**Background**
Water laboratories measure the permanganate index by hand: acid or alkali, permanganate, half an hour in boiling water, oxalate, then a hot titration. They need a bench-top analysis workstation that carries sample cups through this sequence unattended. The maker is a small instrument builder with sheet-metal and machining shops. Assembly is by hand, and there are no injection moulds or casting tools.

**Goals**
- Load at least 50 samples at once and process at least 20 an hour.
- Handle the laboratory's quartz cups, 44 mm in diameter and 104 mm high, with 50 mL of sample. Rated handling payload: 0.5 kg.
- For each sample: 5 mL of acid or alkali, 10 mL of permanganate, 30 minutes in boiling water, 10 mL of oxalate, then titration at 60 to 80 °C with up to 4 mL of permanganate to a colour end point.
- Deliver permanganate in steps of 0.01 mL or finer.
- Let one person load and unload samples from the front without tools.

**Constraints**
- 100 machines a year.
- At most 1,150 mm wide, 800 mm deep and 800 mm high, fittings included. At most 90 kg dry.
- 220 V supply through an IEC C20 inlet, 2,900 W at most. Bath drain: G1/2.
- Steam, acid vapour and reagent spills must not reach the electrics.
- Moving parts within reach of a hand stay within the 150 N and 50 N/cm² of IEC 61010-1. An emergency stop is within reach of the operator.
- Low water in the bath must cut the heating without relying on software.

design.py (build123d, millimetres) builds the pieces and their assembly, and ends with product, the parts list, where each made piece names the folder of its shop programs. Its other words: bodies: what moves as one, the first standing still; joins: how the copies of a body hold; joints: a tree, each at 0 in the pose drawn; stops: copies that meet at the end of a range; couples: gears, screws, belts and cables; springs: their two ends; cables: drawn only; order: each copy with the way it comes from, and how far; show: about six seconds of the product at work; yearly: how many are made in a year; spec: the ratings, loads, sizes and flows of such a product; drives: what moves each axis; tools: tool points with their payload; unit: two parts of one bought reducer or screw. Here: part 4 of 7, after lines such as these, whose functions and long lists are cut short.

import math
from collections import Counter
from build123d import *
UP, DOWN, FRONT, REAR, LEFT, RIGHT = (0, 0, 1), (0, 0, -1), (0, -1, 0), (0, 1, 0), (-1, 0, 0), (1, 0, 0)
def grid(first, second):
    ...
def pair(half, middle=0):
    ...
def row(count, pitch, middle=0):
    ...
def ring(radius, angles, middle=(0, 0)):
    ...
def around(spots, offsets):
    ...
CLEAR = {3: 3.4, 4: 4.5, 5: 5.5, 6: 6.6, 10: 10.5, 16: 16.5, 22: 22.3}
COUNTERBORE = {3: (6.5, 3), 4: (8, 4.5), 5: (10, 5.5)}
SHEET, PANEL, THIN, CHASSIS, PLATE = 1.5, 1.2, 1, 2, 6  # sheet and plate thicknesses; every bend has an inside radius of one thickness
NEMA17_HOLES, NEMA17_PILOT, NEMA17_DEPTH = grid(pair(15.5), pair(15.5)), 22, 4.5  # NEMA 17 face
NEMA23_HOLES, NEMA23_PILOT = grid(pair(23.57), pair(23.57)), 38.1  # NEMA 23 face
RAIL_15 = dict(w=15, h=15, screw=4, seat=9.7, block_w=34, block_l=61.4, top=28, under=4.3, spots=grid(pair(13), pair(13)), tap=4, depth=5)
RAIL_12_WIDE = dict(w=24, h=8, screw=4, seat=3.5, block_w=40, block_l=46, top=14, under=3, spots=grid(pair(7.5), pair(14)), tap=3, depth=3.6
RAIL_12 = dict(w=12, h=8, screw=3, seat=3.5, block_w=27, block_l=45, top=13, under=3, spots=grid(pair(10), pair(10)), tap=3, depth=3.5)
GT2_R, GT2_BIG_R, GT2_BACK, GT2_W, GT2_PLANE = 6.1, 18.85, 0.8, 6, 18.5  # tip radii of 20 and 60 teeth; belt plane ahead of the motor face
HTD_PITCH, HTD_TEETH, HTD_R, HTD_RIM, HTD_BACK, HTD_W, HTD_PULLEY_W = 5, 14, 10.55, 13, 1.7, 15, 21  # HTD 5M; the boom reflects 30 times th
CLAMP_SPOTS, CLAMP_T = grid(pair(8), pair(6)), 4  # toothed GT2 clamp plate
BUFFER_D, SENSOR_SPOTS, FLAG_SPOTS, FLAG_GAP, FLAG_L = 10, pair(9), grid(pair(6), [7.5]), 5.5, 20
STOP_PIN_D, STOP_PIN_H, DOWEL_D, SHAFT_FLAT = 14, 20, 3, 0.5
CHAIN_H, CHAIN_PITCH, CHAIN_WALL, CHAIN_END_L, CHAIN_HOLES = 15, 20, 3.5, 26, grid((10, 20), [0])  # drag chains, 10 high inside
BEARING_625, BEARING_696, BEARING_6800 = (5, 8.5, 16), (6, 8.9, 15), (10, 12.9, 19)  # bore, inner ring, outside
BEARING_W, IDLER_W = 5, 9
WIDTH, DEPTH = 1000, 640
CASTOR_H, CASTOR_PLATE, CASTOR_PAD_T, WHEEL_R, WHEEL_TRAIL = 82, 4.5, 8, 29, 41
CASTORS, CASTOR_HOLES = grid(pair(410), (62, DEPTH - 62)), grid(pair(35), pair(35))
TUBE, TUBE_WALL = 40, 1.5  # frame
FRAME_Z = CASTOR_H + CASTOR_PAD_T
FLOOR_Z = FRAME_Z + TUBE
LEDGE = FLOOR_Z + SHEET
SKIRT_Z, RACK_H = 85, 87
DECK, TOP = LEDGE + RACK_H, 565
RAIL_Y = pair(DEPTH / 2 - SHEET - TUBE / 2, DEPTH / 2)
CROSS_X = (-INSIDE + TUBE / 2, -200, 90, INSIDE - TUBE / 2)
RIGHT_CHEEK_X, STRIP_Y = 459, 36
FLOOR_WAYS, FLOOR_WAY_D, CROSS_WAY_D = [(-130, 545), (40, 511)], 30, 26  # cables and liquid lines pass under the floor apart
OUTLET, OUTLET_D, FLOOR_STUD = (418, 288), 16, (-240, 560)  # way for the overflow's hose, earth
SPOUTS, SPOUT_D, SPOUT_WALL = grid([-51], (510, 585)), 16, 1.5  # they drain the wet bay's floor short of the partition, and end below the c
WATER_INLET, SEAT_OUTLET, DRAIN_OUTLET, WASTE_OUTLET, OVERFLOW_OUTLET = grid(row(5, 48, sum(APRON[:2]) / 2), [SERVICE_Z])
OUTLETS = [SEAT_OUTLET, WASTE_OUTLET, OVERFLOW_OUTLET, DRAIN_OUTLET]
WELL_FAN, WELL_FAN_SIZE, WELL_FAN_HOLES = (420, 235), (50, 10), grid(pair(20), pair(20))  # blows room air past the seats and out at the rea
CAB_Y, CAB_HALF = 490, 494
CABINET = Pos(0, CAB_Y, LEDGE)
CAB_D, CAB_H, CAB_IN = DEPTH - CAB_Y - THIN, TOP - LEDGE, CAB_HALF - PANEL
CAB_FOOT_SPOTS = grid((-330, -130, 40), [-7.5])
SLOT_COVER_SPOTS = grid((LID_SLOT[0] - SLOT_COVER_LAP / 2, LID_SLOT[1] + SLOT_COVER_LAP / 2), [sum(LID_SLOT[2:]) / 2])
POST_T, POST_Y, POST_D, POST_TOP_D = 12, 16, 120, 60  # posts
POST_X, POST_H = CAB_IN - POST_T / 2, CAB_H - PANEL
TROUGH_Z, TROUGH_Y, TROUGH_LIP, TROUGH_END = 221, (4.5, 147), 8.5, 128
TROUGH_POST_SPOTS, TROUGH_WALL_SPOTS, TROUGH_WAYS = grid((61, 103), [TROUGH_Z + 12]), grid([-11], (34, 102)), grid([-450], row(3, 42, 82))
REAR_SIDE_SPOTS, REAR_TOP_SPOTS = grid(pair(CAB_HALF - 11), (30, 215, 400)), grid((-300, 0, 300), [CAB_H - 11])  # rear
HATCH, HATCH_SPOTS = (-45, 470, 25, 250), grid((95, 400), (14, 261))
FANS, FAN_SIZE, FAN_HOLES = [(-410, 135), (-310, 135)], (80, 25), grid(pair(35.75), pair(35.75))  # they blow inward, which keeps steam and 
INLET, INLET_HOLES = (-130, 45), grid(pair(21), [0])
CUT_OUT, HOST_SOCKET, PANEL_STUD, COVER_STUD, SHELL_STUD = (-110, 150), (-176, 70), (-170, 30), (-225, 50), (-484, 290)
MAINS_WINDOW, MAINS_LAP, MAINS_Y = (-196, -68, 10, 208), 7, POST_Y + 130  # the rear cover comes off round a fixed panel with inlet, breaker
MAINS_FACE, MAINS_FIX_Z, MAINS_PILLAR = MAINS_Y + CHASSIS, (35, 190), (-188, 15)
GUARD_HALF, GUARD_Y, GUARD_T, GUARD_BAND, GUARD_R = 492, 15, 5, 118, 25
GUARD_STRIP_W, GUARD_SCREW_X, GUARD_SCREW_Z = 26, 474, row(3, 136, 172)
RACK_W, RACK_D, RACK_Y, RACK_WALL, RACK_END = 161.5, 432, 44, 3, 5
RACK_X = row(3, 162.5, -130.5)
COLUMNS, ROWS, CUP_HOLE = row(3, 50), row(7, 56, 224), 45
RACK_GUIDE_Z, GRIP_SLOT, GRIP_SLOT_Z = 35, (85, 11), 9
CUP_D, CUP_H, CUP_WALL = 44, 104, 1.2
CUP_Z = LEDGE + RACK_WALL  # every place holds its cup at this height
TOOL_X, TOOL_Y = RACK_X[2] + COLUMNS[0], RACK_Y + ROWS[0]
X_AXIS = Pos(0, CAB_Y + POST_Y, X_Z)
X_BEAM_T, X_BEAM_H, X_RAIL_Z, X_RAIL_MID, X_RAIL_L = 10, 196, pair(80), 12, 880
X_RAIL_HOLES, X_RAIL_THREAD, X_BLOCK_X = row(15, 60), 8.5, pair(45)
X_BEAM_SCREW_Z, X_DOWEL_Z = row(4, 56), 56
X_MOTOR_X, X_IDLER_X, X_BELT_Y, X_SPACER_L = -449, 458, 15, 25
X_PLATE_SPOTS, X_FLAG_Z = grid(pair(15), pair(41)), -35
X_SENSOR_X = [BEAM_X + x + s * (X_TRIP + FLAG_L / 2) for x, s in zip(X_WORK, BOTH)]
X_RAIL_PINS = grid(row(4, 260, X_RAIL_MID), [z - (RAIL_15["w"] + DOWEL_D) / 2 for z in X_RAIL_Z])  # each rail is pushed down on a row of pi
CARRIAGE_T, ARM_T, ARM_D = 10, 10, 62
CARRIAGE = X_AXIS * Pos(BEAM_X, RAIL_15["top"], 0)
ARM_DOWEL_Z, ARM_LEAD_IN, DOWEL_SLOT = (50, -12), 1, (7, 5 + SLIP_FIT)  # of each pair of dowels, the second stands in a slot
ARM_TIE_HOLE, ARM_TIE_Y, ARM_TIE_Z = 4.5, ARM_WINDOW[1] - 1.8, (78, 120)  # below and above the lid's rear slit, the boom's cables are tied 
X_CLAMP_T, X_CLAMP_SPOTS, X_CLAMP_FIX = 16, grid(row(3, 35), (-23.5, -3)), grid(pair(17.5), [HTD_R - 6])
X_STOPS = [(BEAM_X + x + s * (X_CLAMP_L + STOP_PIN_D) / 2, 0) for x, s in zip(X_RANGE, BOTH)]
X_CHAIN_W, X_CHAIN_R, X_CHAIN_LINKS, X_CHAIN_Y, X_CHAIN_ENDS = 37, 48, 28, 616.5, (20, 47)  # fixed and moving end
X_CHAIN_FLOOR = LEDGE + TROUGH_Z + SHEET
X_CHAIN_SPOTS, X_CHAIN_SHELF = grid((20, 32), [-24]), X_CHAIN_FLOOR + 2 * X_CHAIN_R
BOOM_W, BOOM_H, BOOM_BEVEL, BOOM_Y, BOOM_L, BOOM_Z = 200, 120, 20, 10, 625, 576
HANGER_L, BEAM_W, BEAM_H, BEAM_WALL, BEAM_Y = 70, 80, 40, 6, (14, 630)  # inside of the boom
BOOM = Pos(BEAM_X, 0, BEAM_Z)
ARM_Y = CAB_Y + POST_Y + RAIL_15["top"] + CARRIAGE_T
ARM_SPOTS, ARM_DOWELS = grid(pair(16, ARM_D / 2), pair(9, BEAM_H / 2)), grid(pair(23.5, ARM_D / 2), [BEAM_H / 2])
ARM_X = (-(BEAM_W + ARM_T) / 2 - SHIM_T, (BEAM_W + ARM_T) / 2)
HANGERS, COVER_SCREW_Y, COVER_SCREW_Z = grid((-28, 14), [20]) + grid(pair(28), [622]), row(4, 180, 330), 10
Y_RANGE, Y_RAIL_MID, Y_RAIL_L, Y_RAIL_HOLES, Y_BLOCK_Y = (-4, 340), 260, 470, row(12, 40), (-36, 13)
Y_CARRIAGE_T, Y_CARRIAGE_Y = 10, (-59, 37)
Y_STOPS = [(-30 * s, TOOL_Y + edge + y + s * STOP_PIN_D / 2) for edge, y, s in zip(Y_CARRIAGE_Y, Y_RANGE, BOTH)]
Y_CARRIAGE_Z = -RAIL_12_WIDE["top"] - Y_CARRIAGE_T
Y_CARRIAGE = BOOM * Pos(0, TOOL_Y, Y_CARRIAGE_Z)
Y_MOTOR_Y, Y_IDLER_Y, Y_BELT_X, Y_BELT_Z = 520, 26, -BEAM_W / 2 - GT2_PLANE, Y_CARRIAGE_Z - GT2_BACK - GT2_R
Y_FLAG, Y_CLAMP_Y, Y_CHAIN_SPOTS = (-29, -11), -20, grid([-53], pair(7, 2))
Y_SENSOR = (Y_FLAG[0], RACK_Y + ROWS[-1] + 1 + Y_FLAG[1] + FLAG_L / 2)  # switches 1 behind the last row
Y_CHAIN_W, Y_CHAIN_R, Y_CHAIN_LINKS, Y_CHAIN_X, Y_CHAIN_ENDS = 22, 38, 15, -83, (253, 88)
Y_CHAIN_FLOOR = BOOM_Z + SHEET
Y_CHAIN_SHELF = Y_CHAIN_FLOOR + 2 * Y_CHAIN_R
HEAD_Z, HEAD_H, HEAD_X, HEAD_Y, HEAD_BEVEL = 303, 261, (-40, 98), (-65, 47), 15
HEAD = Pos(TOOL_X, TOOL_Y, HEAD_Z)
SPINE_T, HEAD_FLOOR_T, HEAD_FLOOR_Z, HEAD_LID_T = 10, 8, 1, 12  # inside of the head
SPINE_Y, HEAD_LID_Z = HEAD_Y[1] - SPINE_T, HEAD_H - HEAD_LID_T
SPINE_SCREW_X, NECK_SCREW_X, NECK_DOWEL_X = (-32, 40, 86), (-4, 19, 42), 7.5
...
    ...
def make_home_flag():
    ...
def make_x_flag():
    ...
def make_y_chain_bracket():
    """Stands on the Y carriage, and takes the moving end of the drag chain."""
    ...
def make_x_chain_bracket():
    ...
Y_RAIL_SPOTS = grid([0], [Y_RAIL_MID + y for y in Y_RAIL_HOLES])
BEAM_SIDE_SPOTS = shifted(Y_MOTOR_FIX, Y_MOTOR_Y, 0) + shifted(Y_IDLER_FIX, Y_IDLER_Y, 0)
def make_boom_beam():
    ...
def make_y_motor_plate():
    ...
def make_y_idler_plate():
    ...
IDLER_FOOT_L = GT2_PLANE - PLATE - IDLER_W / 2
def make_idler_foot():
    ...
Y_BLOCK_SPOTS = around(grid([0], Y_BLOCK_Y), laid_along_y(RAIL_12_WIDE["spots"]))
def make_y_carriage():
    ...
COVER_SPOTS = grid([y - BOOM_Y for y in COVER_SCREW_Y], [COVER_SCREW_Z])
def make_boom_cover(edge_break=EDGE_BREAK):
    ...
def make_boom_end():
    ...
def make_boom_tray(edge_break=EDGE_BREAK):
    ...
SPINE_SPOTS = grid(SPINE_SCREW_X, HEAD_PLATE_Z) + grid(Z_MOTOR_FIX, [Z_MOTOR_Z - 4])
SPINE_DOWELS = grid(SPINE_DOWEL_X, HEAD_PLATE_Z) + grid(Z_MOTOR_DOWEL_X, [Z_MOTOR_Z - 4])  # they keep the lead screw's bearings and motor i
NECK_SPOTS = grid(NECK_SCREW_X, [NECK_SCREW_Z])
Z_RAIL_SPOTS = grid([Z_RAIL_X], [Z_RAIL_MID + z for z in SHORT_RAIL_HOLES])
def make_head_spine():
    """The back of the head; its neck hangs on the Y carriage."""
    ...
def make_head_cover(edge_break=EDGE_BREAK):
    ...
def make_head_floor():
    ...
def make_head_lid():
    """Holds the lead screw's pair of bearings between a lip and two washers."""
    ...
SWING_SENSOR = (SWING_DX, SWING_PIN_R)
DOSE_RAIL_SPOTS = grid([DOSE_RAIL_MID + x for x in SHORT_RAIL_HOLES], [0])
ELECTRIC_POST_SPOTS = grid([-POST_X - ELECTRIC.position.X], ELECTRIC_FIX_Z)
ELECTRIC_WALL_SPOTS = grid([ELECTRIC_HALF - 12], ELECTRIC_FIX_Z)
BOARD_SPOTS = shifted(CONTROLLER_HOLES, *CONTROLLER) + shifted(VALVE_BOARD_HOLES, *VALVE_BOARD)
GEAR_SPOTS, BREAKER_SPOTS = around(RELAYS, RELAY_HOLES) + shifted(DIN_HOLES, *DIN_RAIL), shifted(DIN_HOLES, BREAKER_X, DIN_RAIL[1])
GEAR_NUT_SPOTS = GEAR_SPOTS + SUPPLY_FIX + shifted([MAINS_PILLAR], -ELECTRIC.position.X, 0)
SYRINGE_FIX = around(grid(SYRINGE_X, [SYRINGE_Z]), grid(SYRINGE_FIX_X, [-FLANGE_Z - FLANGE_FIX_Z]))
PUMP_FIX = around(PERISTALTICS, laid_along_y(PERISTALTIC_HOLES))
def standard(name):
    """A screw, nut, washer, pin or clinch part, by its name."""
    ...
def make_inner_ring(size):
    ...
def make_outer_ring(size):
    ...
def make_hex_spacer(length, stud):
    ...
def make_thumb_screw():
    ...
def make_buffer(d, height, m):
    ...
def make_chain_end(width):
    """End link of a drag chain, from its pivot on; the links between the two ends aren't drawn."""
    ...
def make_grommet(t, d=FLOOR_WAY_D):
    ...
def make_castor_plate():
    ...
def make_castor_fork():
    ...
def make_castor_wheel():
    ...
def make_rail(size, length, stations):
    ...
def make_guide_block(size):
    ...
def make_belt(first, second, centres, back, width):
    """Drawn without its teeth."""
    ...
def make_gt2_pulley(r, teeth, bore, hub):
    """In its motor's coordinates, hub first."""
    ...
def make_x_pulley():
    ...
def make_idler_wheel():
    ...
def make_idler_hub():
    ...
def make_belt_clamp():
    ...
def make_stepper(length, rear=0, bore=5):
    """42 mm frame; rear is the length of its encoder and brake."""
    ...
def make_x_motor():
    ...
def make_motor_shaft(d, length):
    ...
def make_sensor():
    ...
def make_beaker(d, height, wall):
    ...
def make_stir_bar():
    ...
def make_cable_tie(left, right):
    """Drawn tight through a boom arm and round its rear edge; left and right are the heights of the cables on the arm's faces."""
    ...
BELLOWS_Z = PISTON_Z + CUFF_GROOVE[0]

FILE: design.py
def make_litre_bottle():
    w, d, height = LITRE_SIZE
    shoulder = height - 30
    with BuildPart() as bottle:
        extrude(oblong(*pair(w / 2), *pair(d / 2), 12), shoulder)
        fillet(bottle.edges().group_by(Axis.Z)[-1], 11)
        bosses(UP, shoulder, CENTRE, 50, 12)
        bosses(UP, shoulder + 12, CENTRE, 58, 18)
        extrude(flat(3) * oblong(*pair(w / 2 - 1.5), *pair(d / 2 - 1.5), 10.5), shoulder - 14, mode=Mode.SUBTRACT)
        holes(UP, height - 3, CENTRE, 46, 40)
        holes(UP, height, CENTRE, 5, 3)
    return bottle.part


def make_bottle():
    r = BOTTLE_D / 2
    with BuildPart() as bottle:
        turned([(0, 0), (r, 0, 6), (r, 125, 25), (15, 150, 6), (15, 157), (18, 157), (18, BOTTLE_H, 1), (2.5, BOTTLE_H), (2.5, BOTTLE_H - 3), (12, BOTTLE_H - 3),
                (12, 148), (r - 2.5, 123, 22), (r - 2.5, 3, 4), (0, 3)])
    return bottle.part


# ================================================================ electrical parts
def make_supply():
    with BuildPart() as supply:
        block(*pair(107.5), 0, 115, *pair(15))
        block(92, 107.5, 5, 110, 0, 15, Mode.SUBTRACT)  # terminal strip
        holes(UP, 15, [(-50, 70)], 56, 2)  # fan
        holes(FRONT, 0, SUPPLY_HOLES, 4, 5)
    return supply.part


def make_driver():
    with BuildPart() as driver:
        block(*pair(17), 0, 2, *pair(60))
        block(-17, 8, 2, 70, *pair(50))
        for y in row(6, 11, 36):
            block(8, 17, y - 1, y + 1, *pair(50))
        for z in row(3, 30):
            block(-12, 0, 70, 78, z - 12, z + 12)  # keyed plugs
        holes(REAR, 2, DRIVER_HOLES, CLEAR[3], 2)
    return driver.part


def make_din_rail(length):
    """Top-hat rail 35 x 7.5."""
    with BuildPart() as rail:
        extrude(Plane.YZ * outline([(0, -13.5), (6.5, -13.5), (6.5, -17.5), (7.5, -17.5), (7.5, -12.5), (1, -12.5), (1, 12.5), (7.5, 12.5), (7.5, 17.5), (6.5, 17.5), (6.5, 13.5), (0, 13.5)]), length / 2, both=True)
        holes(REAR, 1, DIN_HOLES, CLEAR[4], 1)
    return rail.part


def make_din_unit(width, height, depth, lever=False):
    half = width / 2
    with BuildPart() as unit:
        block(-half, half, 3, depth - 16, *pair(height / 2))
        block(-half, half, depth - 16, depth, *pair(DIN_NOSE / 2))
        block(-half, half, 3, 7.5, *pair(17), Mode.SUBTRACT)
        block(-half, half, 6.5, 7.5, *pair(17.5), Mode.SUBTRACT)  # catch behind the rail's lips
        if lever:
            block(3 - half, half - 3, depth, depth + 8, -2, 6)
    return unit.part


def make_relay():
    with BuildPart() as relay:
        block(*pair(22.5), 0, 4, *pair(29))
        block(*pair(22.5), 4, 24, *pair(19))
        bosses(REAR, 24, grid(pair(13), pair(12)), 8, 2)
        holes(REAR, 4, RELAY_HOLES, CLEAR[4], 4)
    return relay.part


def make_fan(size, depth, spots):
    bore, hub = size / 2 - 2, size / 5
    with BuildPart() as fan:
        extrude(oblong(*pair(size / 2), *pair(size / 2), 4), depth)
        holes(UP, depth, CENTRE, 2 * bore, depth)
        bosses(UP, 2, CENTRE, 2 * hub, depth - 4)
        for turn in range(0, 360, 60):
            extrude(flat(4) * outline([*ring(hub - 2, (turn, turn + 30)), *ring(bore + 0.5, (turn + 42, turn + 22))]), 3)
        holes(UP, depth, spots, CLEAR[4], depth)
    return fan.part

def make_inlet():
    with BuildPart() as inlet:
        extrude(oblong(*pair(26), *pair(30), 4), 3)
        extrude(oblong(*pair(15.7), *pair(25.7), 2), -50)
        block(*pair(13), -22, -3, -12, 3, Mode.SUBTRACT)  # IEC C20
        block(*pair(11), 5, 21, 3, 7)  # switch
        holes(UP, 3, INLET_HOLES, CLEAR[3], 3)
    return inlet.part


def make_stop_button():
    with BuildPart() as button:
        turned([(0, -42), (10, -42), (10, -12), (11, -12), (11, 0), (15, 0), (15, 6), (9, 6), (9, 14), (20, 14), (20, 22, 5), (0, 24)])
    return button.part


def make_host_socket():
    with BuildPart() as port:
        turned([(0, -28), (10, -28), (10, -12), (11, -12), (11, 0), (13.5, 0), (13.5, 3), (0, 3)])
        block(*pair(6), *pair(5.5), -9, 3, Mode.SUBTRACT)
    return port.part


def make_panel_nut():
    return spacer(29, 22, 5)


# ================================================================ places
def at(places, way, level, spots, along=None):
    """The same spots on each of several placed parts."""
    return [p for place in places for p in on(way, level, spots, place, along)]


def lifted(places, *heights):
    return [place * Pos(0, 0, z) for place in places for z in heights]


HALF_TURN = Rot(0, 0, 180)
CASTOR_PLACES = on(UP, 0, CASTORS)
TUBE_BUSHES = [p for tube, way in ((2, 0), (2, 1), (1, 0)) for p in on(RIGHT, CROSS_X[tube] + TUBE / 2, [(FLOOR_WAYS[way][1], FRAME_Z + TUBE / 2)])]
RACKS = [Pos(x, RACK_Y, LEDGE) for x in RACK_X]
CUP_PLACES = on(UP, CUP_Z, [*grid([TOOL_X], [RACK_Y + y for y in ROWS]), (DOSE_X + TITRATE_DX, SEAT_Y)]) + [Pos(TOOL_X, TOOL_Y, CUP_Z + LIFT)]
BOOM_COVER = Pos(0, BOOM_Y, BOOM_Z)
X_RAILS = on(REAR, 0, grid([X_RAIL_MID], X_RAIL_Z), X_AXIS)
X_MOTOR = on(FRONT, X_SPACER_L + PLATE, [(X_MOTOR_X, 0)], X_AXIS, DOWN)[0]
X_PULLEY = X_MOTOR * Pos(0, 0, X_SPACER_L + PLATE - X_BELT_Y - HTD_PULLEY_W / 2)
X_IDLER = on(REAR, X_BELT_Y - HTD_PULLEY_W / 2, [(X_IDLER_X, 0)], X_AXIS)[0]
X_BEARINGS = lifted([X_IDLER], 0, HTD_PULLEY_W - BEARING_W)
ARM_TIES = [lifted([CARRIAGE * Pos(x, CARRIAGE_T + ARM_D, 0)], *ARM_TIE_Z) for x in ARM_X]
Y_RAIL = on(DOWN, 0, [(0, Y_RAIL_MID)], BOOM, REAR)[0]
Y_MOTOR = on(LEFT, -BEAM_W / 2, [(Y_MOTOR_Y, Y_BELT_Z)], BOOM)[0]
Z_RAIL = on(FRONT, SPINE_Y, [(Z_RAIL_X, Z_RAIL_MID)], HEAD, UP)[0]
Z_SCREW = HEAD * Pos(Z_SCREW_X, 0, 0)
Z_MOTOR = on(DOWN, Z_MOTOR_Z, CENTRE, Z_SCREW, FRONT)[0]
Z_BEARINGS = lifted([Z_SCREW], HEAD_FLOOR_Z + HEAD_FLOOR_T - BEARING_W, HEAD_H - 2 * BEARING_W, HEAD_H - BEARING_W)
Z_SLIDE, GRIP_PLATE = HEAD * Pos(0, Z_SLIDE_Y, Z_BLOCK_Z), GRIPPER * Pos(0, 0, GRIPPER_H)
JAWS = [GRIPPER, GRIPPER * HALF_TURN]
FINGERS = lifted(JAWS, -JAW_H)
DOSE_RAIL = on(FRONT, 0, [(DOSE_RAIL_MID, 0)], DOSER)[0]
DOSE_MOTOR = on(FRONT, PLATE, [(DOSE_MOTOR_X, DOSE_BELT_Z)], DOSER, UP)[0]
DOSE_ARM, HOLDER = DOSER * Pos(0, DOSE_ARM_Y, 0), DOSER * Pos(LINE_HOLDER[0], 0, LINE_HOLDER[1])
LINE_CLIPS = on(UP, LINE_HOLDER_T / 2, [(0, LINE_LANE + LINE_CLIP_REACH)], HOLDER) + on(UP, DOSE_ARM_T / 2, [(0, ARM_CLIP_Y)], DOSE_ARM)
KEEPERS = on(UP, 0, [(0, -LINE_CLIP_REACH)], LINE_CLIPS[0]) + on(UP, 0, [(0, 2 - KEEPER_L / 2)], LINE_CLIPS[1], REAR)
SWING_MOTOR, SWING_PULLEY = on(DOWN, 0, [(0, SWING_CENTRES)], SWING, LEFT) + on(DOWN, 0, CENTRE, SWING)
SWING_BEARINGS = lifted([SWING], 0, HOUSING_H - BEARING_W)
FLAG_COLLAR, TITRATION_ARM = lifted([SWING], SWING_FOOT_Z, SWING_ARM_Z - SWING_Z)
BELT_MOTORS = [Y_MOTOR, DOSE_MOTOR, SWING_MOTOR]
IDLER_FEET = on(LEFT, -BEAM_W / 2 - PLATE, [(Y_IDLER_Y, Y_BELT_Z)], BOOM) + on(FRONT, 0, [(DOSE_IDLER_X, DOSE_BELT_Z)], DOSER)
BELT_CLAMPS = on(DOWN, -GT2_BACK, [(Y_BELT_X, Y_CLAMP_Y)], Y_CARRIAGE, REAR) + on(UP, DOSE_LEDGE + GT2_BACK, [(0, DOSE_BELT_Y)], DOSER)
SENSORS = [*on(REAR, 0, grid(X_SENSOR_X, [X_FLAG_Z]), X_AXIS), *on(DOWN, 0, [Y_SENSOR], BOOM, REAR), *on(FRONT, SPINE_Y, [(Z_FLAG_X, Z_BLOCK_Z)], HEAD, UP),
           *on(FRONT, 0, [DOSE_SENSOR], DOSER), *on(UP, 0, [SWING_SENSOR], STATION)]
X_FLAG = on(FRONT, 0, [(0, X_FLAG_Z)], CARRIAGE, LEFT)
FLAGS = on(UP, Y_CARRIAGE_T, [Y_FLAG], Y_CARRIAGE, REAR) + on(REAR, Z_SLIDE_T, [(Z_FLAG_X, 0)], Z_SLIDE, UP) + on(REAR, -RAIL_12["top"], [DOSE_FLAG], DOSER, LEFT)
STOP_PINS = on(REAR, 0, X_STOPS, X_AXIS) + on(DOWN, 0, Y_STOPS, BOOM) + on(FRONT, 0, DOSE_STOPS, DOSER)
BUFFERS = on(UP, HEAD_FLOOR_Z + HEAD_FLOOR_T, [Z_BUFFER], HEAD) + on(DOWN, HEAD_LID_Z, [Z_BUFFER], HEAD) + on(UP, 0, shifted([SWING_STOP], SWING_DX, 0), STATION)
X_CHAIN = [Pos(x, X_CHAIN_Y, z) for x, z in zip(X_CHAIN_ENDS, (X_CHAIN_FLOOR, X_CHAIN_SHELF))]
Y_CHAIN = [Pos(Y_CHAIN_X, y, z) * Rot(0, 0, 90) for y, z in zip(Y_CHAIN_ENDS, (Y_CHAIN_FLOOR, Y_CHAIN_SHELF))]
TANK_PORTS = [*on(REAR, TANK_Y + SHEET, [*HEATERS, PROBE, CAPILLARY], BATH), *on(RIGHT, TANK_X + SHEET, [OVERFLOW], BATH), *on(DOWN, TANK_Z, [TANK_INLET], BATH, FRONT),
              *on(RIGHT, TANK_X + SHEET, [FEED, LOW_WATER], BATH)]
FITTINGS = lifted(TANK_PORTS, GASKET_SET)
BULB_SEAT = on(REAR, BULB_Y, HEATERS[2:], BATH, UP)[0]
BULB = BULB_SEAT * Pos((ROD_D + BULB_D) / 2, 0, 0)
DRAIN_ELBOW = on(DOWN, TANK_Z, [TANK_DRAIN], BATH, REAR)[0]
WASTE_TEE, SEAT_ELBOW, WASTE_ELBOW = on(UP, -WASTE_STEM_L, [WASTE_SPOTS[0], (HOLD_DX, 0)], STATION, REAR) + on(UP, -WASTE_STEM_L, WASTE_SPOTS[1:], STATION, LEFT)
STANDPIPE_PLACE = BATH * Pos(*STANDPIPE, 0)
STIR_MOTORS, DISCS = on(UP, -STATION_T, STIRRERS, STATION), on(UP, DISC_Z, STIRRERS, STATION)
LINERS = on(UP, LINER_Z, STIRRERS, STATION)
HOLD_SEAT, CAMERA_BRACKET = STATION * Pos(HOLD_DX, 0, HOLD_SPACER_L), STATION * Pos(TITRATE_DX, CAMERA_Y, 0)
SCREEN = STATION * Pos(TITRATE_DX, SCREEN_Y, 0) * HALF_TURN
SYRINGES = [PUMPS * Pos(x, SYRINGE_Y, SYRINGE_Z) * Rot(0, 180, 0) for x in SYRINGE_X]
ACTUATORS = at(SYRINGES, DOWN, FLANGE_Z + FLANGE_H, CENTRE, REAR)
ROD_GUIDES, BELLOWS = lifted(ACTUATORS, -ACTUATOR_L - STROKE - GUIDE_T), lifted(SYRINGES, BELLOWS_Z)
HOME_SENSORS, SLEEVE_UNION = on(FRONT, SYRINGE_Y - GUIDE_FACE - HOME_GAP, SYRINGE_HOMES, PUMPS), on(REAR, 0, [SLEEVE_MOUTH], PUMPS, UP)[0]
VALVES = at(SYRINGES, REAR, CAP_FLAT, [(0, PORT_Z)], LEFT)
PUMP_HEADS = on(REAR, 0, PERISTALTICS, PUMPS, DOWN)
TRAY = CABINET * Pos(*BOTTLE_TRAY, 0)
PARTITION, DIN = CABINET * Pos(PARTITION_X, 0, 0), ELECTRIC * Pos(0, 0, DIN_RAIL[1])
BREAKER_BRACKET, BREAKER = DIN * Pos(BREAKER_X, 0, 0), DIN * Pos(BREAKER_X, BREAKER_RISE, 0)
DIN_RAILS = [DIN * Pos(DIN_RAIL[0], 0, 0), BREAKER]
REAR_Y = CAB_D + THIN
EARTH_POINTS = [*on(REAR, 0, [EARTH_STUD], ELECTRIC), *on(FRONT, CAB_D, [COVER_STUD], CABINET), *on(UP, LEDGE, [FLOOR_STUD]), *on(FRONT, CAB_D - PANEL, [SHELL_STUD], CABINET),
                *on(DOWN, TANK_WALL_H, [TANK_STUD], BATH), *on(FRONT, MAINS_Y, [PANEL_STUD], CABINET)]

# Standard parts: name, standard, places. Each comes in along its own z.
STANDARD = {
    "Castor screw": ("ISO7380 M6x12", on(DOWN, CASTOR_H - CASTOR_PLATE, around(CASTORS, CASTOR_HOLES))),
    "Floor nut": ("CLINCH M4", on(DOWN, FLOOR_Z, FLOOR_NUT_SPOTS)),
    "Station standoff": (f"STANDOFF M4x{STATION_POST}", on(UP, -STATION_T - STATION_POST, STATION_SPOTS, STATION)),
    "Clip nut": ("CLINCH M4", on(RIGHT, RIGHT_CHEEK_X + SHEET, [CLIP_SPOT])),
    "Clip screw": ("ISO4762 M4x8", on(LEFT, RIGHT_CHEEK_X - 3, [CLIP_SPOT])),
    "Outlet nut": ("ISO4035 M16x1.5", on(FRONT, DEPTH - SHEET, OUTLETS)),
    "Water inlet nut": ("ISO4035 M10", on(FRONT, DEPTH - SHEET, [WATER_INLET])),
    "Well fan screw": ("ISO7380 M4x16", on(DOWN, FRAME_Z - SHEET, shifted(WELL_FAN_HOLES, *WELL_FAN))),
    "Well fan nut": ("ISO4032 M4", on(UP, FRAME_Z + WELL_FAN_SIZE[1], shifted(WELL_FAN_HOLES, *WELL_FAN))),
    "Rack dome": ("ISO7380 M4x6", on(UP, LEDGE, DOME_SPOTS)),
    "Post screw": ("ISO4762 M6x16", on(DOWN, FLOOR_Z - TUBE_WALL, POST_FOOT_SPOTS)),
    "Beam dowel": ("ISO2338 6x20", on(FRONT, 10, grid(pair(POST_X), [X_DOWEL_Z]), X_AXIS)),
    "X beam screw": ("ISO7380 M5x20", on(FRONT, -X_BEAM_T, grid(pair(POST_X), X_BEAM_SCREW_Z), X_AXIS)),
    "X rail pin": ("ISO2338 3x12", on(REAR, 1 - X_BEAM_T, X_RAIL_PINS, X_AXIS)),
    "X rail screw": ("ISO4762 M4x16", on(REAR, RAIL_15["seat"], X_RAIL_SPOTS, X_AXIS)),
    "X motor screw": ("ISO4762 M5x10", on(DOWN, -5, NEMA23_HOLES, X_MOTOR)),
    "X pulley screw": ("ISO4026 M4x5", on(RIGHT, 8.5, [(0, 8)], X_PULLEY)),
    "X plate screw": ("ISO4762 M5x40", on(REAR, X_SPACER_L + PLATE, shifted(X_PLATE_SPOTS, X_MOTOR_X, 0), X_AXIS)),
    "X idler axle": ("ISO4762 M5x35", lifted([X_IDLER], HTD_PULLEY_W)),
    "X sensor screw": ("ISO7380 M3x8", at(SENSORS[:2], UP, 2, grid(SENSOR_SPOTS, [0]))),
    "X block screw": ("ISO4762 M4x14", on(REAR, CARRIAGE_T, X_BLOCK_SPOTS, CARRIAGE)),
    "Arm screw": ("ISO4762 M5x16", on(FRONT, COUNTERBORE[5][1], ARM_FIX, CARRIAGE)),
    "Arm dowel": ("ISO2338 5x16", on(FRONT, CARRIAGE_T + 9, grid(ARM_X, ARM_DOWEL_Z), CARRIAGE)),
    "X grip screw": ("ISO4762 M4x16", on(REAR, CARRIAGE_T, X_CLAMP_FIX, CARRIAGE)),
    "X cap screw": ("ISO7380 M3x10", on(UP, HTD_R + HTD_BACK + SHEET, X_CLAMP_SPOTS, CARRIAGE)),
    "X flag screw": ("ISO7380 M3x6", at(X_FLAG, UP, THIN, FLAG_SPOTS)),
    "X chain screw": ("ISO7380 M3x8", on(RIGHT, BEAM_W / 2 + ARM_T + SHEET, shifted(X_CHAIN_SPOTS, CARRIAGE_T, 0), CARRIAGE)),
    "Chain nut": ("CLINCH M3", at(X_CHAIN + Y_CHAIN, DOWN, -SHEET, CHAIN_HOLES)),
    "Chain end screw": ("ISO7380 M3x6", at(X_CHAIN + Y_CHAIN, UP, 2.5, CHAIN_HOLES)),
    "Boom dowel": ("ISO2338 5x16", on(RIGHT, BEAM_W / 2 - BEAM_WALL, shifted(ARM_DOWELS, ARM_Y, 0), BOOM)),
    "Boom screw": ("ISO4762 M6x16", [p for way, x in zip((LEFT, RIGHT), ARM_X) for p in on(way, x + way[0] * ARM_T / 2, shifted(ARM_SPOTS, ARM_Y, 0), BOOM)]),
    "Y rail screw": ("ISO4762 M4x10", on(DOWN, -RAIL_12_WIDE["seat"], Y_RAIL_SPOTS, BOOM)),
    "Y motor screw": ("ISO4762 M3x10", on(UP, PLATE, NEMA17_HOLES, Y_MOTOR)),
    "Y plate screw": ("ISO4762 M4x12", on(LEFT, -BEAM_W / 2 - PLATE, BEAM_SIDE_SPOTS, BOOM)),
    "Y sensor screw": ("ISO7380 M3x8", at(SENSORS[2:3], UP, 2, grid(SENSOR_SPOTS, [0]))),
    "Pulley screw": ("ISO4026 M3x5", at(BELT_MOTORS, RIGHT, 7, [(0, GT2_PLANE - 8)]) + on(RIGHT, 10 - SHAFT_FLAT, [(0, GT2_PLANE - 8)], SWING_PULLEY)),
    "Idler axle": ("ISO4762 M5x25", lifted(IDLER_FEET, IDLER_FOOT_L + IDLER_W)),
    "Tray nut": ("CLINCH M3", [p for way in (LEFT, RIGHT) for p in on(way, -way[0] * (BOOM_W / 2 - 2 * SHEET), COVER_SPOTS, BOOM_COVER)]),
    "Tray screw": ("ISO7380 M4x8", on(DOWN, -HANGER_L - SHEET, HANGERS, BOOM)),
    "Boom cover screw": ("ISO7380 M3x5", [p for way in (LEFT, RIGHT) for p in on(way, way[0] * BOOM_W / 2, COVER_SPOTS, BOOM_COVER)]),
    "Y block screw": ("ISO4762 M3x10", on(DOWN, COUNTERBORE[3][1], Y_BLOCK_SPOTS, Y_CARRIAGE)),
    "Y clamp screw": ("ISO4762 M3x12", at(BELT_CLAMPS[:1], UP, CLAMP_T, CLAMP_SPOTS)),
    "Y flag screw": ("ISO7380 M3x6", at(FLAGS[:1], UP, THIN, FLAG_SPOTS)),
    "Y chain screw": ("ISO7380 M3x8", on(UP, Y_CARRIAGE_T + SHEET, Y_CHAIN_SPOTS, Y_CARRIAGE)),
    "Neck dowel": ("ISO2338 5x16", on(REAR, SPINE_Y - 8, [(NECK_DOWEL_X, NECK_SCREW_Z)], HEAD)),
    "Neck screw": ("ISO4762 M4x12", on(REAR, HEAD_Y[1] - COUNTERBORE[4][1], NECK_SPOTS, HEAD)),
    "Spine dowel": ("ISO2338 3x16", on(REAR, SPINE_Y - 6, SPINE_DOWELS, HEAD)),
    "Spine screw": ("ISO4762 M4x12", on(REAR, HEAD_Y[1] - COUNTERBORE[4][1], SPINE_SPOTS, HEAD)),
    "Z rail screw": ("ISO4762 M3x10", on(FRONT, SPINE_Y - RAIL_12["seat"], Z_RAIL_SPOTS, HEAD)),
    "Z sensor screw": ("ISO7380 M3x8", at(SENSORS[3:4], UP, 2, grid(SENSOR_SPOTS, [0]))),
    "Z motor screw": ("ISO4762 M3x12", on(UP, 8, NEMA17_HOLES, Z_MOTOR)),
    "Z screw nut": ("ISO4035 M6", lifted([Z_SCREW], HEAD_H + Z_RING_H)),
    "Keeper washer": ("ISO7089 M3", on(UP, HEAD_H, Z_KEEPERS, HEAD)),
    "Keeper screw": ("ISO7380 M3x6", on(UP, HEAD_H + 0.5, Z_KEEPERS, HEAD)),
    "Coupling screw": ("ISO4026 M3x6", on(FRONT, -8, COUPLING_SPOTS, Z_SCREW * Pos(0, 0, Z_COUPLING_Z))),
    "Head cover screw": ("ISO7380 M3x8", on(LEFT, HEAD_X[0], HEAD_COVER_SPOTS, HEAD) + on(RIGHT, HEAD_X[1], HEAD_COVER_SPOTS, HEAD)),
    "Z block screw": ("ISO4762 M3x12", on(FRONT, 0, shifted(RAIL_12["spots"], Z_RAIL_X, 0), Z_SLIDE)),
    "Z slide dowel": ("ISO2338 3x12", on(REAR, -6, grid(Z_SLIDE_DOWEL_X, [0]), Z_SLIDE)),
    "Z slide screw": ("ISO4762 M4x12", on(REAR, Z_SLIDE_T - COUNTERBORE[4][1], grid(Z_SLIDE_FIX, [0]), Z_SLIDE)),
    "Z flag screw": ("ISO7380 M3x6", at(FLAGS[1:2], UP, THIN, FLAG_SPOTS)),
    "Lead nut screw": ("ISO4762 M3x10", on(UP, GRIP_PLATE_T + 4, shifted(Z_NUT_SPOTS, Z_SCREW_X, 0), GRIP_PLATE)),
    "Gripper dowel": ("ISO2338 3x12", on(UP, -4, GRIPPER_DOWELS, GRIP_PLATE)),
    "Gripper screw": ("ISO4762 M3x12", on(UP, GRIP_PLATE_T, GRIPPER_SPOTS, GRIP_PLATE)),
    "Finger screw": ("ISO4762 M3x10", at(FINGERS, DOWN, -FINGER_FOOT, JAW_SPOTS)),
    "Shell nut": ("CLINCH M4", on(REAR, PANEL, GUARD_SPOTS + behind_doser(DOSE_FIX), CABINET) + on(FRONT, CAB_D - PANEL, REAR_SIDE_SPOTS, CABINET)),
    "Shell screw": ("ISO7380 M4x10", on(LEFT, -CAB_HALF, SHELL_SIDE_SPOTS, CABINET) + on(RIGHT, CAB_HALF, SHELL_SIDE_SPOTS, CABINET)),
    "Shell foot screw": ("ISO7380 M4x6", on(UP, PANEL, CAB_FOOT_SPOTS, CABINET)),
    "Lid nut": ("CLINCH M4", on(FRONT, CAB_D - PANEL, REAR_TOP_SPOTS, CABINET)),
    "Lid screw": ("ISO7380 M4x8", on(UP, CAB_H, LID_SPOTS, CABINET)),
    "Slot cover nut": ("CLINCH M4", on(DOWN, POST_H - CHASSIS, SLOT_COVER_SPOTS, CABINET)),
    "Slot cover screw": ("ISO7380 M4x8", on(UP, CAB_H, SLOT_COVER_SPOTS, CABINET)),
    "Cut-out nut": ("ISO4035 M10", on(REAR, MAINS_FACE, [CUT_OUT], CABINET)),
    "Mains panel screw": ("ISO7380 M4x8", on(REAR, MAINS_FACE, MAINS_SPOTS, CABINET)),
    "Rear screw": ("ISO7380 M4x6", on(REAR, REAR_Y, REAR_SIDE_SPOTS + REAR_TOP_SPOTS, CABINET)),
    "Hatch nut": ("CLINCH M4", on(FRONT, CAB_D, HATCH_SPOTS, CABINET)),
    "Inlet nut": ("CLINCH M3", on(FRONT, MAINS_Y, around([INLET], INLET_HOLES), CABINET)),
    "Inlet screw": ("ISO7380 M3x8", on(REAR, MAINS_FACE + 3, around([INLET], INLET_HOLES), CABINET)),
    "Fan screw": ("ISO7380 M4x30", on(REAR, REAR_Y, around(FANS, FAN_HOLES), CABINET)),
    "Fan nut": ("ISO4032 M4", on(FRONT, CAB_D - FAN_SIZE[1], around(FANS, FAN_HOLES), CABINET)),
    "Guard washer": ("NYLON M4", on(FRONT, -GUARD_T, GUARD_SPOTS, CABINET)),
    "Guard screw": ("ISO7380 M4x10", on(FRONT, -GUARD_T - 0.8, GUARD_SPOTS, CABINET)),
    "Partition nut": ("CLINCH M4", on(REAR, POST_Y + PANEL, grid([-12], ELECTRIC_FIX_Z), PARTITION) + on(DOWN, TROUGH_Z - PANEL, TROUGH_WALL_SPOTS, PARTITION)
                      + on(FRONT, MAINS_Y - PANEL, MAINS_SPOTS[:2], CABINET)),
    "Partition screw": ("ISO7380 M4x6", on(UP, PANEL, PARTITION_FEET, PARTITION)),
    "Trough screw": ("ISO7380 M4x8", on(UP, TROUGH_Z + SHEET, TROUGH_WALL_SPOTS, PARTITION) + on(RIGHT, POST_T + SHEET - CAB_IN, TROUGH_POST_SPOTS, CABINET)),

    "Electrical post screw": ("ISO7380 M5x12", on(FRONT, -CHASSIS, ELECTRIC_POST_SPOTS, ELECTRIC)),
    "Electrical wall screw": ("ISO7380 M4x6", on(FRONT, -CHASSIS, ELECTRIC_WALL_SPOTS, ELECTRIC)),
    "Gear nut": ("CLINCH M4", on(FRONT, -CHASSIS, GEAR_NUT_SPOTS, ELECTRIC)),
    "Driver nut": ("CLINCH M3", on(FRONT, -CHASSIS, around(DRIVERS, DRIVER_HOLES), ELECTRIC)),
    "Supply screw": ("ISO7380 M4x6", on(FRONT, 0, shifted(SUPPLY_HOLES, *SUPPLY), ELECTRIC)),
    "Supply plate screw": ("ISO7380 M4x6", on(REAR, CHASSIS, SUPPLY_FIX, ELECTRIC)),
    "Driver screw": ("ISO7380 M3x6", on(REAR, 2, around(DRIVERS, DRIVER_HOLES), ELECTRIC)),
    "Board standoff": (f"STANDOFF M3x{BOARD_POST}", on(REAR, -CHASSIS, BOARD_SPOTS, ELECTRIC)),
    "Board screw": ("ISO7380 M3x6", on(REAR, BOARD_POST - CHASSIS + BOARD_T, BOARD_SPOTS, ELECTRIC)),
    "Relay screw": ("ISO7380 M4x8", on(REAR, 4, around(RELAYS, RELAY_HOLES), ELECTRIC)),
    "DIN rail screw": ("ISO7380 M4x6", at(DIN_RAILS, REAR, 1, DIN_HOLES)),
    "Breaker bracket nut": ("CLINCH M4", on(REAR, SHEET, DIN_HOLES, BREAKER_BRACKET) + on(FRONT, -SHEET, DIN_HOLES, BREAKER)),
    "Breaker bracket screw": ("ISO7380 M4x6", on(FRONT, -CHASSIS, BREAKER_SPOTS, ELECTRIC)),
    "Earth stud": ("STUD M4x16", [place * Pos(0, 0, -t) for place, t in zip(EARTH_POINTS, (CHASSIS, THIN, SHEET, PANEL, SHEET, CHASSIS))]),
    "Earth washer": ("ISO7089 M4", EARTH_POINTS),
    "Earth nut": ("ISO4032 M4", lifted(EARTH_POINTS, 0.8)),
    "Pump panel nut": ("CLINCH M4", on(FRONT, -CHASSIS, SYRINGE_FIX, PUMPS) + on(RIGHT, CHASSIS - PUMP_HALF, [PUMP_TIE], PUMPS)),
    "Pump nut": ("CLINCH M3", on(FRONT, -CHASSIS, PUMP_FIX, PUMPS)),
    "Pump panel screw": ("ISO7380 M4x6", on(UP, CHASSIS, PUMP_FEET, PUMPS) + on(LEFT, -PUMP_HALF - PANEL, [PUMP_TIE], PUMPS)),
    "Pump screw": ("ISO7380 M3x6", on(REAR, 2, PUMP_FIX, PUMPS)),
    "Syringe screw": ("ISO4762 M4x50", on(REAR, 2 * BLOCK_HALF + 0.8, SYRINGE_FIX, PUMPS)),
    "Syringe washer": ("ISO7089 M4", on(REAR, 2 * BLOCK_HALF, SYRINGE_FIX, PUMPS)),
    "Tie washer": ("ISO7089 M4", at(SYRINGES, DOWN, 0, TIES)),
    "Tie screw": ("ISO7380 M4x20", at(SYRINGES, DOWN, -0.8, TIES)),
    "Actuator screw": ("ISO4762 M3x18", at(ACTUATORS, UP, FLANGE_H - COUNTERBORE[3][1], NEMA17_HOLES)),
    "Rod guide screw": ("ISO4026 M4x6", at(ROD_GUIDES, RIGHT, ROD_TAIL_D / 2 - SHAFT_FLAT + 6, [(0, GUIDE_T / 2)])),
    "Valve screw": ("ISO4762 M3x25", at(VALVES, UP, 18, grid(VALVE_FIX_X, [0]))),
    "Barrel seal": ("ORING 17x2", lifted(SYRINGES, CAP_H + CAP_PLUG - sum(SEAL_GROOVE) / 2)),
    "Barrel cushion": ("ORING 20x2.5", lifted(SYRINGES, CAP_H + BARREL_L + CUSHION_GAP / 2)),
    "Piston seal": ("ORING 16.6x2", lifted(SYRINGES, PISTON_Z + sum(SEAL_GROOVE) / 2)),
    "Home sensor nut": ("ISO4035 M5x0.5", on(REAR, 0, SYRINGE_HOMES, PUMPS) + on(FRONT, -CHASSIS, SYRINGE_HOMES, PUMPS)),
    "Sleeve union nut": ("ISO4035 M10", on(DOWN, -CHASSIS, CENTRE, SLEEVE_UNION)),
    "Tank nut": ("CLINCH M4", on(UP, SHEET, TANK_FEET, BATH)),
    "Lid pin nut": ("CLINCH M3", on(DOWN, TANK_TOP - SHEET, LID_PINS, BATH)),
    "Lid pin": ("ISO4762 M3x4", on(UP, TANK_TOP, LID_PINS, BATH)),
    "Tank screw": ("ISO7380 M4x6", on(DOWN, -SHEET, TANK_FEET, BATH)),
    "Fitting nut": ("ISO4035 M16x1.5", at(TANK_PORTS, DOWN, -SHEET, CENTRE)),
    "Surround nut": ("CLINCH M4", on(FRONT, SURROUND[3] - SHEET, SURROUND_SPOTS, BATH) + on(UP, TUBE + 2 * SHEET, SURROUND_FEET, BATH)),
    "Surround screw": ("ISO7380 M4x6", on(REAR, SURROUND[3] + PANEL, SURROUND_SPOTS, BATH) + on(DOWN, TUBE, SURROUND_FEET, BATH)),
    "Station screw": ("ISO7380 M4x10", on(UP, 0, STATION_SPOTS, STATION)),
    "Stirrer motor screw": ("ISO7380 M3x6", on(UP, 0, around(STIRRERS, STIR_MOTOR_HOLES), STATION)),
    "Disc screw": ("ISO4026 M3x10", at(DISCS, FRONT, -11.5, [(0, 4)])),
    "Magnet": ("MAGNET 8x4", at(DISCS, UP, DISC_H - 4, MAGNETS)),
    "Seat screw": ("ISO4762 M3x10", on(DOWN, -STATION_T, around(STIRRERS, SEAT_HOLES), STATION)),
    "Holding seat screw": ("ISO4762 M3x16", on(DOWN, -STATION_T, shifted(HOLD_HOLES, HOLD_DX, 0), STATION)),
    "Seat earth washer": ("ISO7089 M4", on(RIGHT, HOLD_D / 2, HOLD_EARTH, HOLD_SEAT)),
    "Seat earth screw": ("ISO7380 M4x8", on(RIGHT, HOLD_D / 2 + 0.8, HOLD_EARTH, HOLD_SEAT)),
    "Waste cup nut": ("ISO4035 M10", on(DOWN, -STATION_T, WASTE_SPOTS, STATION)),
    "Camera screw": ("ISO7380 M3x6", on(REAR, SHEET, shifted(CAMERA_HOLES, 0, CAMERA_Z) + around(grid(LAMP_X, [CAMERA_Z]), LAMP_HOLES), CAMERA_BRACKET)),
    "Camera bracket screw": ("ISO7380 M3x6", at([CAMERA_BRACKET, SCREEN], UP, SHEET, CAMERA_FEET)),
    "Swing sensor screw": ("ISO7380 M3x6", at(SENSORS[5:], UP, 2, grid(SENSOR_SPOTS, [0]))),
    "Stop nut": ("CLINCH M4", on(DOWN, -STATION_T, shifted([SWING_STOP], SWING_DX, 0), STATION)),
    "Pillar foot screw": ("ISO7380 M4x10", on(DOWN, -STATION_T, shifted(SWING_POSTS, SWING_DX, 0), STATION)),
    "Swing plate screw": ("ISO7380 M4x12", on(UP, 0, SWING_POSTS, SWING)),
    "Housing screw": ("ISO4762 M3x12", on(DOWN, -PLATE, HOUSING_HOLES, SWING)),
    "Swing motor screw": ("ISO4762 M3x10", on(UP, PLATE, NEMA17_HOLES, SWING_MOTOR)),
    "Flag pin": ("ISO2338 3x16", on(DOWN, SWING_COLLAR_H, [(0, SWING_PIN_R)], FLAG_COLLAR)),
    "Collar screw": ("ISO4026 M4x12", on(RIGHT, 17 - SHAFT_FLAT, [(0, SWING_COLLAR_H / 2)], FLAG_COLLAR)),
    "Hub screw": ("ISO4026 M3x4", on(RIGHT, 9 - SHAFT_FLAT, [(0, SWING_HUB / 2)], TITRATION_ARM)),
    "Titrant keeper screw": ("ISO7380 M3x6", on(UP, SWING_ARM_H + THIN, TITRANT_KEEPER_FIX, TITRATION_ARM)),
    "Dosing plate screw": ("ISO7380 M4x10", on(FRONT, 0, DOSE_FIX, DOSER)),
    "Dosing rail screw": ("ISO4762 M3x8", on(FRONT, -RAIL_12["seat"], DOSE_RAIL_SPOTS, DOSER)),
    "Dosing sensor screw": ("ISO7380 M3x6", at(SENSORS[4:5], UP, 2, grid(SENSOR_SPOTS, [0]))),
    "Dosing motor screw": ("ISO4762 M3x10", on(UP, PLATE, NEMA17_HOLES, DOSE_MOTOR)),
    "Dosing block screw": ("ISO4762 M3x12", on(FRONT, DOSE_ARM_Y, RAIL_12["spots"], DOSER)),
    "Dosing clamp screw": ("ISO4762 M3x8", at(BELT_CLAMPS[1:], UP, CLAMP_T, CLAMP_SPOTS)),
    "Dosing flag screw": ("ISO7380 M3x6", at(FLAGS[2:], UP, THIN, FLAG_SPOTS)),
    "Dosing arm screw": ("ISO4762 M3x30", on(FRONT, -DOSE_ARM_ROOT, DOSE_ARM_FIX, DOSE_ARM)),
    "Line holder screw": ("ISO4762 M3x10", on(REAR, PLATE - COUNTERBORE[3][1], LINE_HOLDER_FIX, HOLDER)),
    "Line clip screw": ("ISO7380 M3x6", at(LINE_CLIPS, UP, THIN, LINE_CLIP_FIX)),
    "Dosing box screw": ("ISO7380 M3x6", on(LEFT, DOSE_BOX[0], DOSE_BOX_SPOTS, DOSER) + on(RIGHT, DOSE_BOX[1], DOSE_BOX_SPOTS, DOSER)),
}


def copies(part, places):
    return [place * part for place in places]


def fitted(name):
    return copies(standard(STANDARD[name][0]), STANDARD[name][1])


if __name__ == "__main__":
    assembly = Compound(children=[
        *copies(make_frame_rail(), on(UP, FRAME_Z, grid([0], RAIL_Y))),  # Frame rail
        *copies(make_cross_tube(), on(UP, FRAME_Z, grid(CROSS_X[1:3], [DEPTH / 2]))),  # Cross tube
        *copies(make_end_tube(), [Pos(CROSS_X[0], DEPTH / 2, FRAME_Z) * HALF_TURN, Pos(CROSS_X[3], DEPTH / 2, FRAME_Z)]),  # End tube
        *copies(make_castor_pad(), [Pos(x, y, CASTOR_H) * Rot(0, 0, 180 * (x < 0)) for x, y in CASTORS]),  # Castor pad
        Pos(0, 0, FLOOR_Z) * make_floor(),  # Floor-1
        *copies(make_floor_spout(), on(UP, SKIRT_Z, SPOUTS)),  # Floor spout
        BATH * make_well_plate(),  # Well plate-1
        Pos(0, 0, SKIRT_Z) * make_skirt(),  # Skirt-1
        Pos(-WIDTH / 2, 0, LEDGE) * make_left_cheek(),  # Left cheek-1
        Pos(WIDTH / 2, 0, LEDGE) * make_right_cheek(),  # Right cheek-1
        Pos(0, 0, FLOOR_Z) * make_front_strip(),  # Front strip-1
        *copies(make_castor_plate(), CASTOR_PLACES),  # Castor plate
        *copies(make_castor_fork(), CASTOR_PLACES),  # Castor fork
        *copies(make_castor_wheel(), at(CASTOR_PLACES, REAR, 0, [(-WHEEL_TRAIL, WHEEL_R)])),  # Castor wheel
        *copies(make_grommet(SHEET), on(UP, LEDGE, FLOOR_WAYS)),  # Floor grommet
        *copies(make_grommet(TUBE, CROSS_WAY_D), TUBE_BUSHES),  # Tube bush
        Pos(*WELL_FAN, FRAME_Z) * make_fan(*WELL_FAN_SIZE, WELL_FAN_HOLES),  # Well fan-1
        CABINET * make_cabinet_shell(),  # Cabinet shell-1
        CABINET * Pos(0, 0, CAB_H) * make_cabinet_lid(),  # Cabinet lid-1
        CABINET * Pos(0, 0, POST_H) * make_slot_cover(),  # Slot cover-1
        CABINET * Pos(0, CAB_D, 0) * make_rear_cover(),  # Rear cover-1
        CABINET * Pos(0, MAINS_Y, 0) * make_mains_panel(),  # Mains panel-1
        on(FRONT, MAINS_Y, [MAINS_PILLAR], CABINET)[0] * make_hex_spacer(MAINS_PILLAR_L, 6),  # Mains pillar-1
        CABINET * Pos(0, REAR_Y, 0) * make_hatch(),  # Hatch-1
        *copies(make_thumb_screw(), on(REAR, REAR_Y + THIN, HATCH_SPOTS, CABINET)),  # Thumb screw
        *copies(make_post(), on(UP, 0, grid(pair(POST_X), [POST_Y]), CABINET)),  # Post
        PARTITION * make_partition(),  # Partition-1
        *copies(make_grommet(PANEL), on(RIGHT, PANEL, PARTITION_WAYS, PARTITION)),  # Partition grommet
        CABINET * Pos(0, 0, TROUGH_Z) * make_chain_trough(),  # Chain trough-1
        *copies(make_grommet(SHEET), on(UP, TROUGH_Z + SHEET, TROUGH_WAYS, CABINET)),  # Trough grommet
        X_CHAIN[0] * make_chain_end(X_CHAIN_W),  # X chain-1
        X_CHAIN[1] * make_chain_end(X_CHAIN_W),  # X chain end-1
        Y_CHAIN[0] * make_chain_end(Y_CHAIN_W),  # Y chain-1
        Y_CHAIN[1] * make_chain_end(Y_CHAIN_W),  # Y chain end-1
        Pos(0, GUARD_Y, DECK) * make_guard_front(),  # Guard front-1
        *copies(make_guard_side(), on(UP, DECK, grid(pair(GUARD_HALF - GUARD_T / 2), [GUARD_Y]))),  # Guard side
        *copies(make_guard_strip(), on(UP, DECK, grid(pair(GUARD_SCREW_X), [CAB_Y]))),  # Guard strip
        *copies(make_rack_floor(), RACKS),  # Rack floor
        *copies(make_rack_hole_plate(), lifted(RACKS, RACK_GUIDE_Z, RACK_H - RACK_WALL)),  # Rack hole plate
        *copies(make_rack_side(), at(RACKS, UP, 0, grid(pair((RACK_W - RACK_WALL) / 2), [0]))),  # Rack side
        *copies(make_rack_front(), RACKS),  # Rack front
        *copies(make_rack_back(), at(RACKS, UP, 0, [(0, RACK_D)])),  # Rack back
        *copies(make_beaker(CUP_D, CUP_H, CUP_WALL), CUP_PLACES),  # Cup
        *copies(make_stir_bar(), lifted(CUP_PLACES, CUP_WALL + 3)),  # Stir bar
        X_AXIS * make_x_beam(),  # X beam-1
        *copies(make_rail(RAIL_15, X_RAIL_L, X_RAIL_HOLES), X_RAILS),  # X rail
        *copies(make_guide_block(RAIL_15), on(REAR, -RAIL_15["top"], grid(X_BLOCK_X, X_RAIL_Z), CARRIAGE)),  # X block
        *copies(make_x_motor_spacer(), on(REAR, 0, shifted(X_PLATE_SPOTS, X_MOTOR_X, 0), X_AXIS)),  # X motor spacer
        X_AXIS * Pos(X_MOTOR_X, X_SPACER_L, 0) * make_x_motor_plate(),  # X motor plate-1
        X_MOTOR * make_x_motor(),  # X motor-1
        X_MOTOR * make_motor_shaft(8, 21),  # X motor shaft-1
        X_PULLEY * make_x_pulley(),  # X pulley-1
        on(REAR, 0, [(X_IDLER_X, 0)], X_AXIS)[0] * make_x_idler_foot(),  # X idler foot-1
        X_IDLER * make_x_idler(),  # X idler-1
        X_IDLER * Pos(0, 0, BEARING_W) * make_x_idler_sleeve(),  # X idler sleeve-1
        *copies(make_inner_ring(BEARING_625), X_BEARINGS),  # X bearing inner
        *copies(make_outer_ring(BEARING_625), X_BEARINGS),  # X bearing outer
        on(REAR, X_BELT_Y, [(X_MOTOR_X, 0)], X_AXIS)[0] * make_belt(HTD_R, HTD_R, X_IDLER_X - X_MOTOR_X, HTD_BACK, HTD_W),  # X belt-1
        CARRIAGE * make_x_carriage(),  # X carriage-1
        CARRIAGE * make_x_belt_grip(),  # X belt grip-1
        CARRIAGE * Pos(0, 0, HTD_R + HTD_BACK) * make_x_belt_cap(),  # X belt cap-1
        *copies(make_x_flag(), X_FLAG),  # X flag
        *copies(make_boom_arm(), on(UP, 0, grid(ARM_X, [CARRIAGE_T]), CARRIAGE)),  # Boom arm
        *copies(make_cable_tie(2.5, 2.5 + 4), ARM_TIES[0]),  # Signal cable tie
        *copies(make_cable_tie(6, 6), ARM_TIES[1]),  # Motor cable tie
        BOOM * Pos(-BEAM_W / 2, ARM_Y, 0) * make_boom_shim(),  # Boom shim-1
        CARRIAGE * Pos(BEAM_W / 2 + ARM_T, CARRIAGE_T, 0) * make_x_chain_bracket(),  # X chain bracket-1
        *copies(make_buffer(STOP_PIN_D, STOP_PIN_H, 6), STOP_PINS),  # Stop pin
        *copies(make_buffer(BUFFER_D, BUFFER_D, 4), BUFFERS),  # Buffer
        *copies(make_sensor(), SENSORS),  # Slot sensor
        *copies(make_home_flag(), FLAGS),  # Home flag
        BOOM * make_boom_beam(),  # Boom beam-1
        Y_RAIL * make_rail(RAIL_12_WIDE, Y_RAIL_L, Y_RAIL_HOLES),  # Y rail-1
        *copies(make_guide_block(RAIL_12_WIDE), on(DOWN, -Y_CARRIAGE_Z, grid([0], Y_BLOCK_Y), Y_CARRIAGE, REAR)),  # Y block
        BOOM * Pos(-BEAM_W / 2, Y_MOTOR_Y, 0) * make_y_motor_plate(),  # Y motor plate-1
        BOOM * Pos(-BEAM_W / 2, Y_IDLER_Y, 0) * make_y_idler_plate(),  # Y idler plate-1
        Y_MOTOR * make_stepper(48, 20),  # Y motor-1
        Y_MOTOR * make_motor_shaft(5, 24),  # Y motor shaft-1
        *copies(make_gt2_pulley(GT2_R, 20, 5, 8), BELT_MOTORS),  # Pulley
        *copies(make_idler_foot(), IDLER_FEET),  # Idler foot
        *copies(make_idler_hub(), lifted(IDLER_FEET, IDLER_FOOT_L)),  # Idler hub
        *copies(make_idler_wheel(), lifted(IDLER_FEET, IDLER_FOOT_L)),  # Idler wheel
        on(LEFT, Y_BELT_X, [(Y_IDLER_Y, Y_BELT_Z)], BOOM)[0] * make_belt(GT2_R, GT2_R, Y_MOTOR_Y - Y_IDLER_Y, GT2_BACK, GT2_W),  # Y belt-1
        *copies(make_belt_clamp(), BELT_CLAMPS),  # Belt clamp
        Y_CARRIAGE * make_y_carriage(),  # Y carriage-1
        Y_CARRIAGE * Pos(0, 0, Y_CARRIAGE_T) * make_y_chain_bracket(),  # Y chain bracket-1
        *copies(make_hex_spacer(HANGER_L, 6), on(UP, -HANGER_L, HANGERS, BOOM)),  # Tray hanger
        BOOM_COVER * make_boom_tray(),  # Boom tray-1
        BOOM_COVER * make_boom_cover(),  # Boom cover-1
        *copies(make_boom_end(), on(UP, 0, grid([0], (0, BOOM_L - SHEET)), BOOM_COVER)),  # Boom end
        HEAD * Pos(0, SPINE_Y, 0) * make_head_spine(),  # Head spine-1
        HEAD * Pos(0, 0, HEAD_FLOOR_Z) * make_head_floor(),  # Head floor-1
        HEAD * Pos(0, 0, HEAD_LID_Z) * make_head_lid(),  # Head lid-1
        HEAD * make_head_cover(),  # Head cover-1
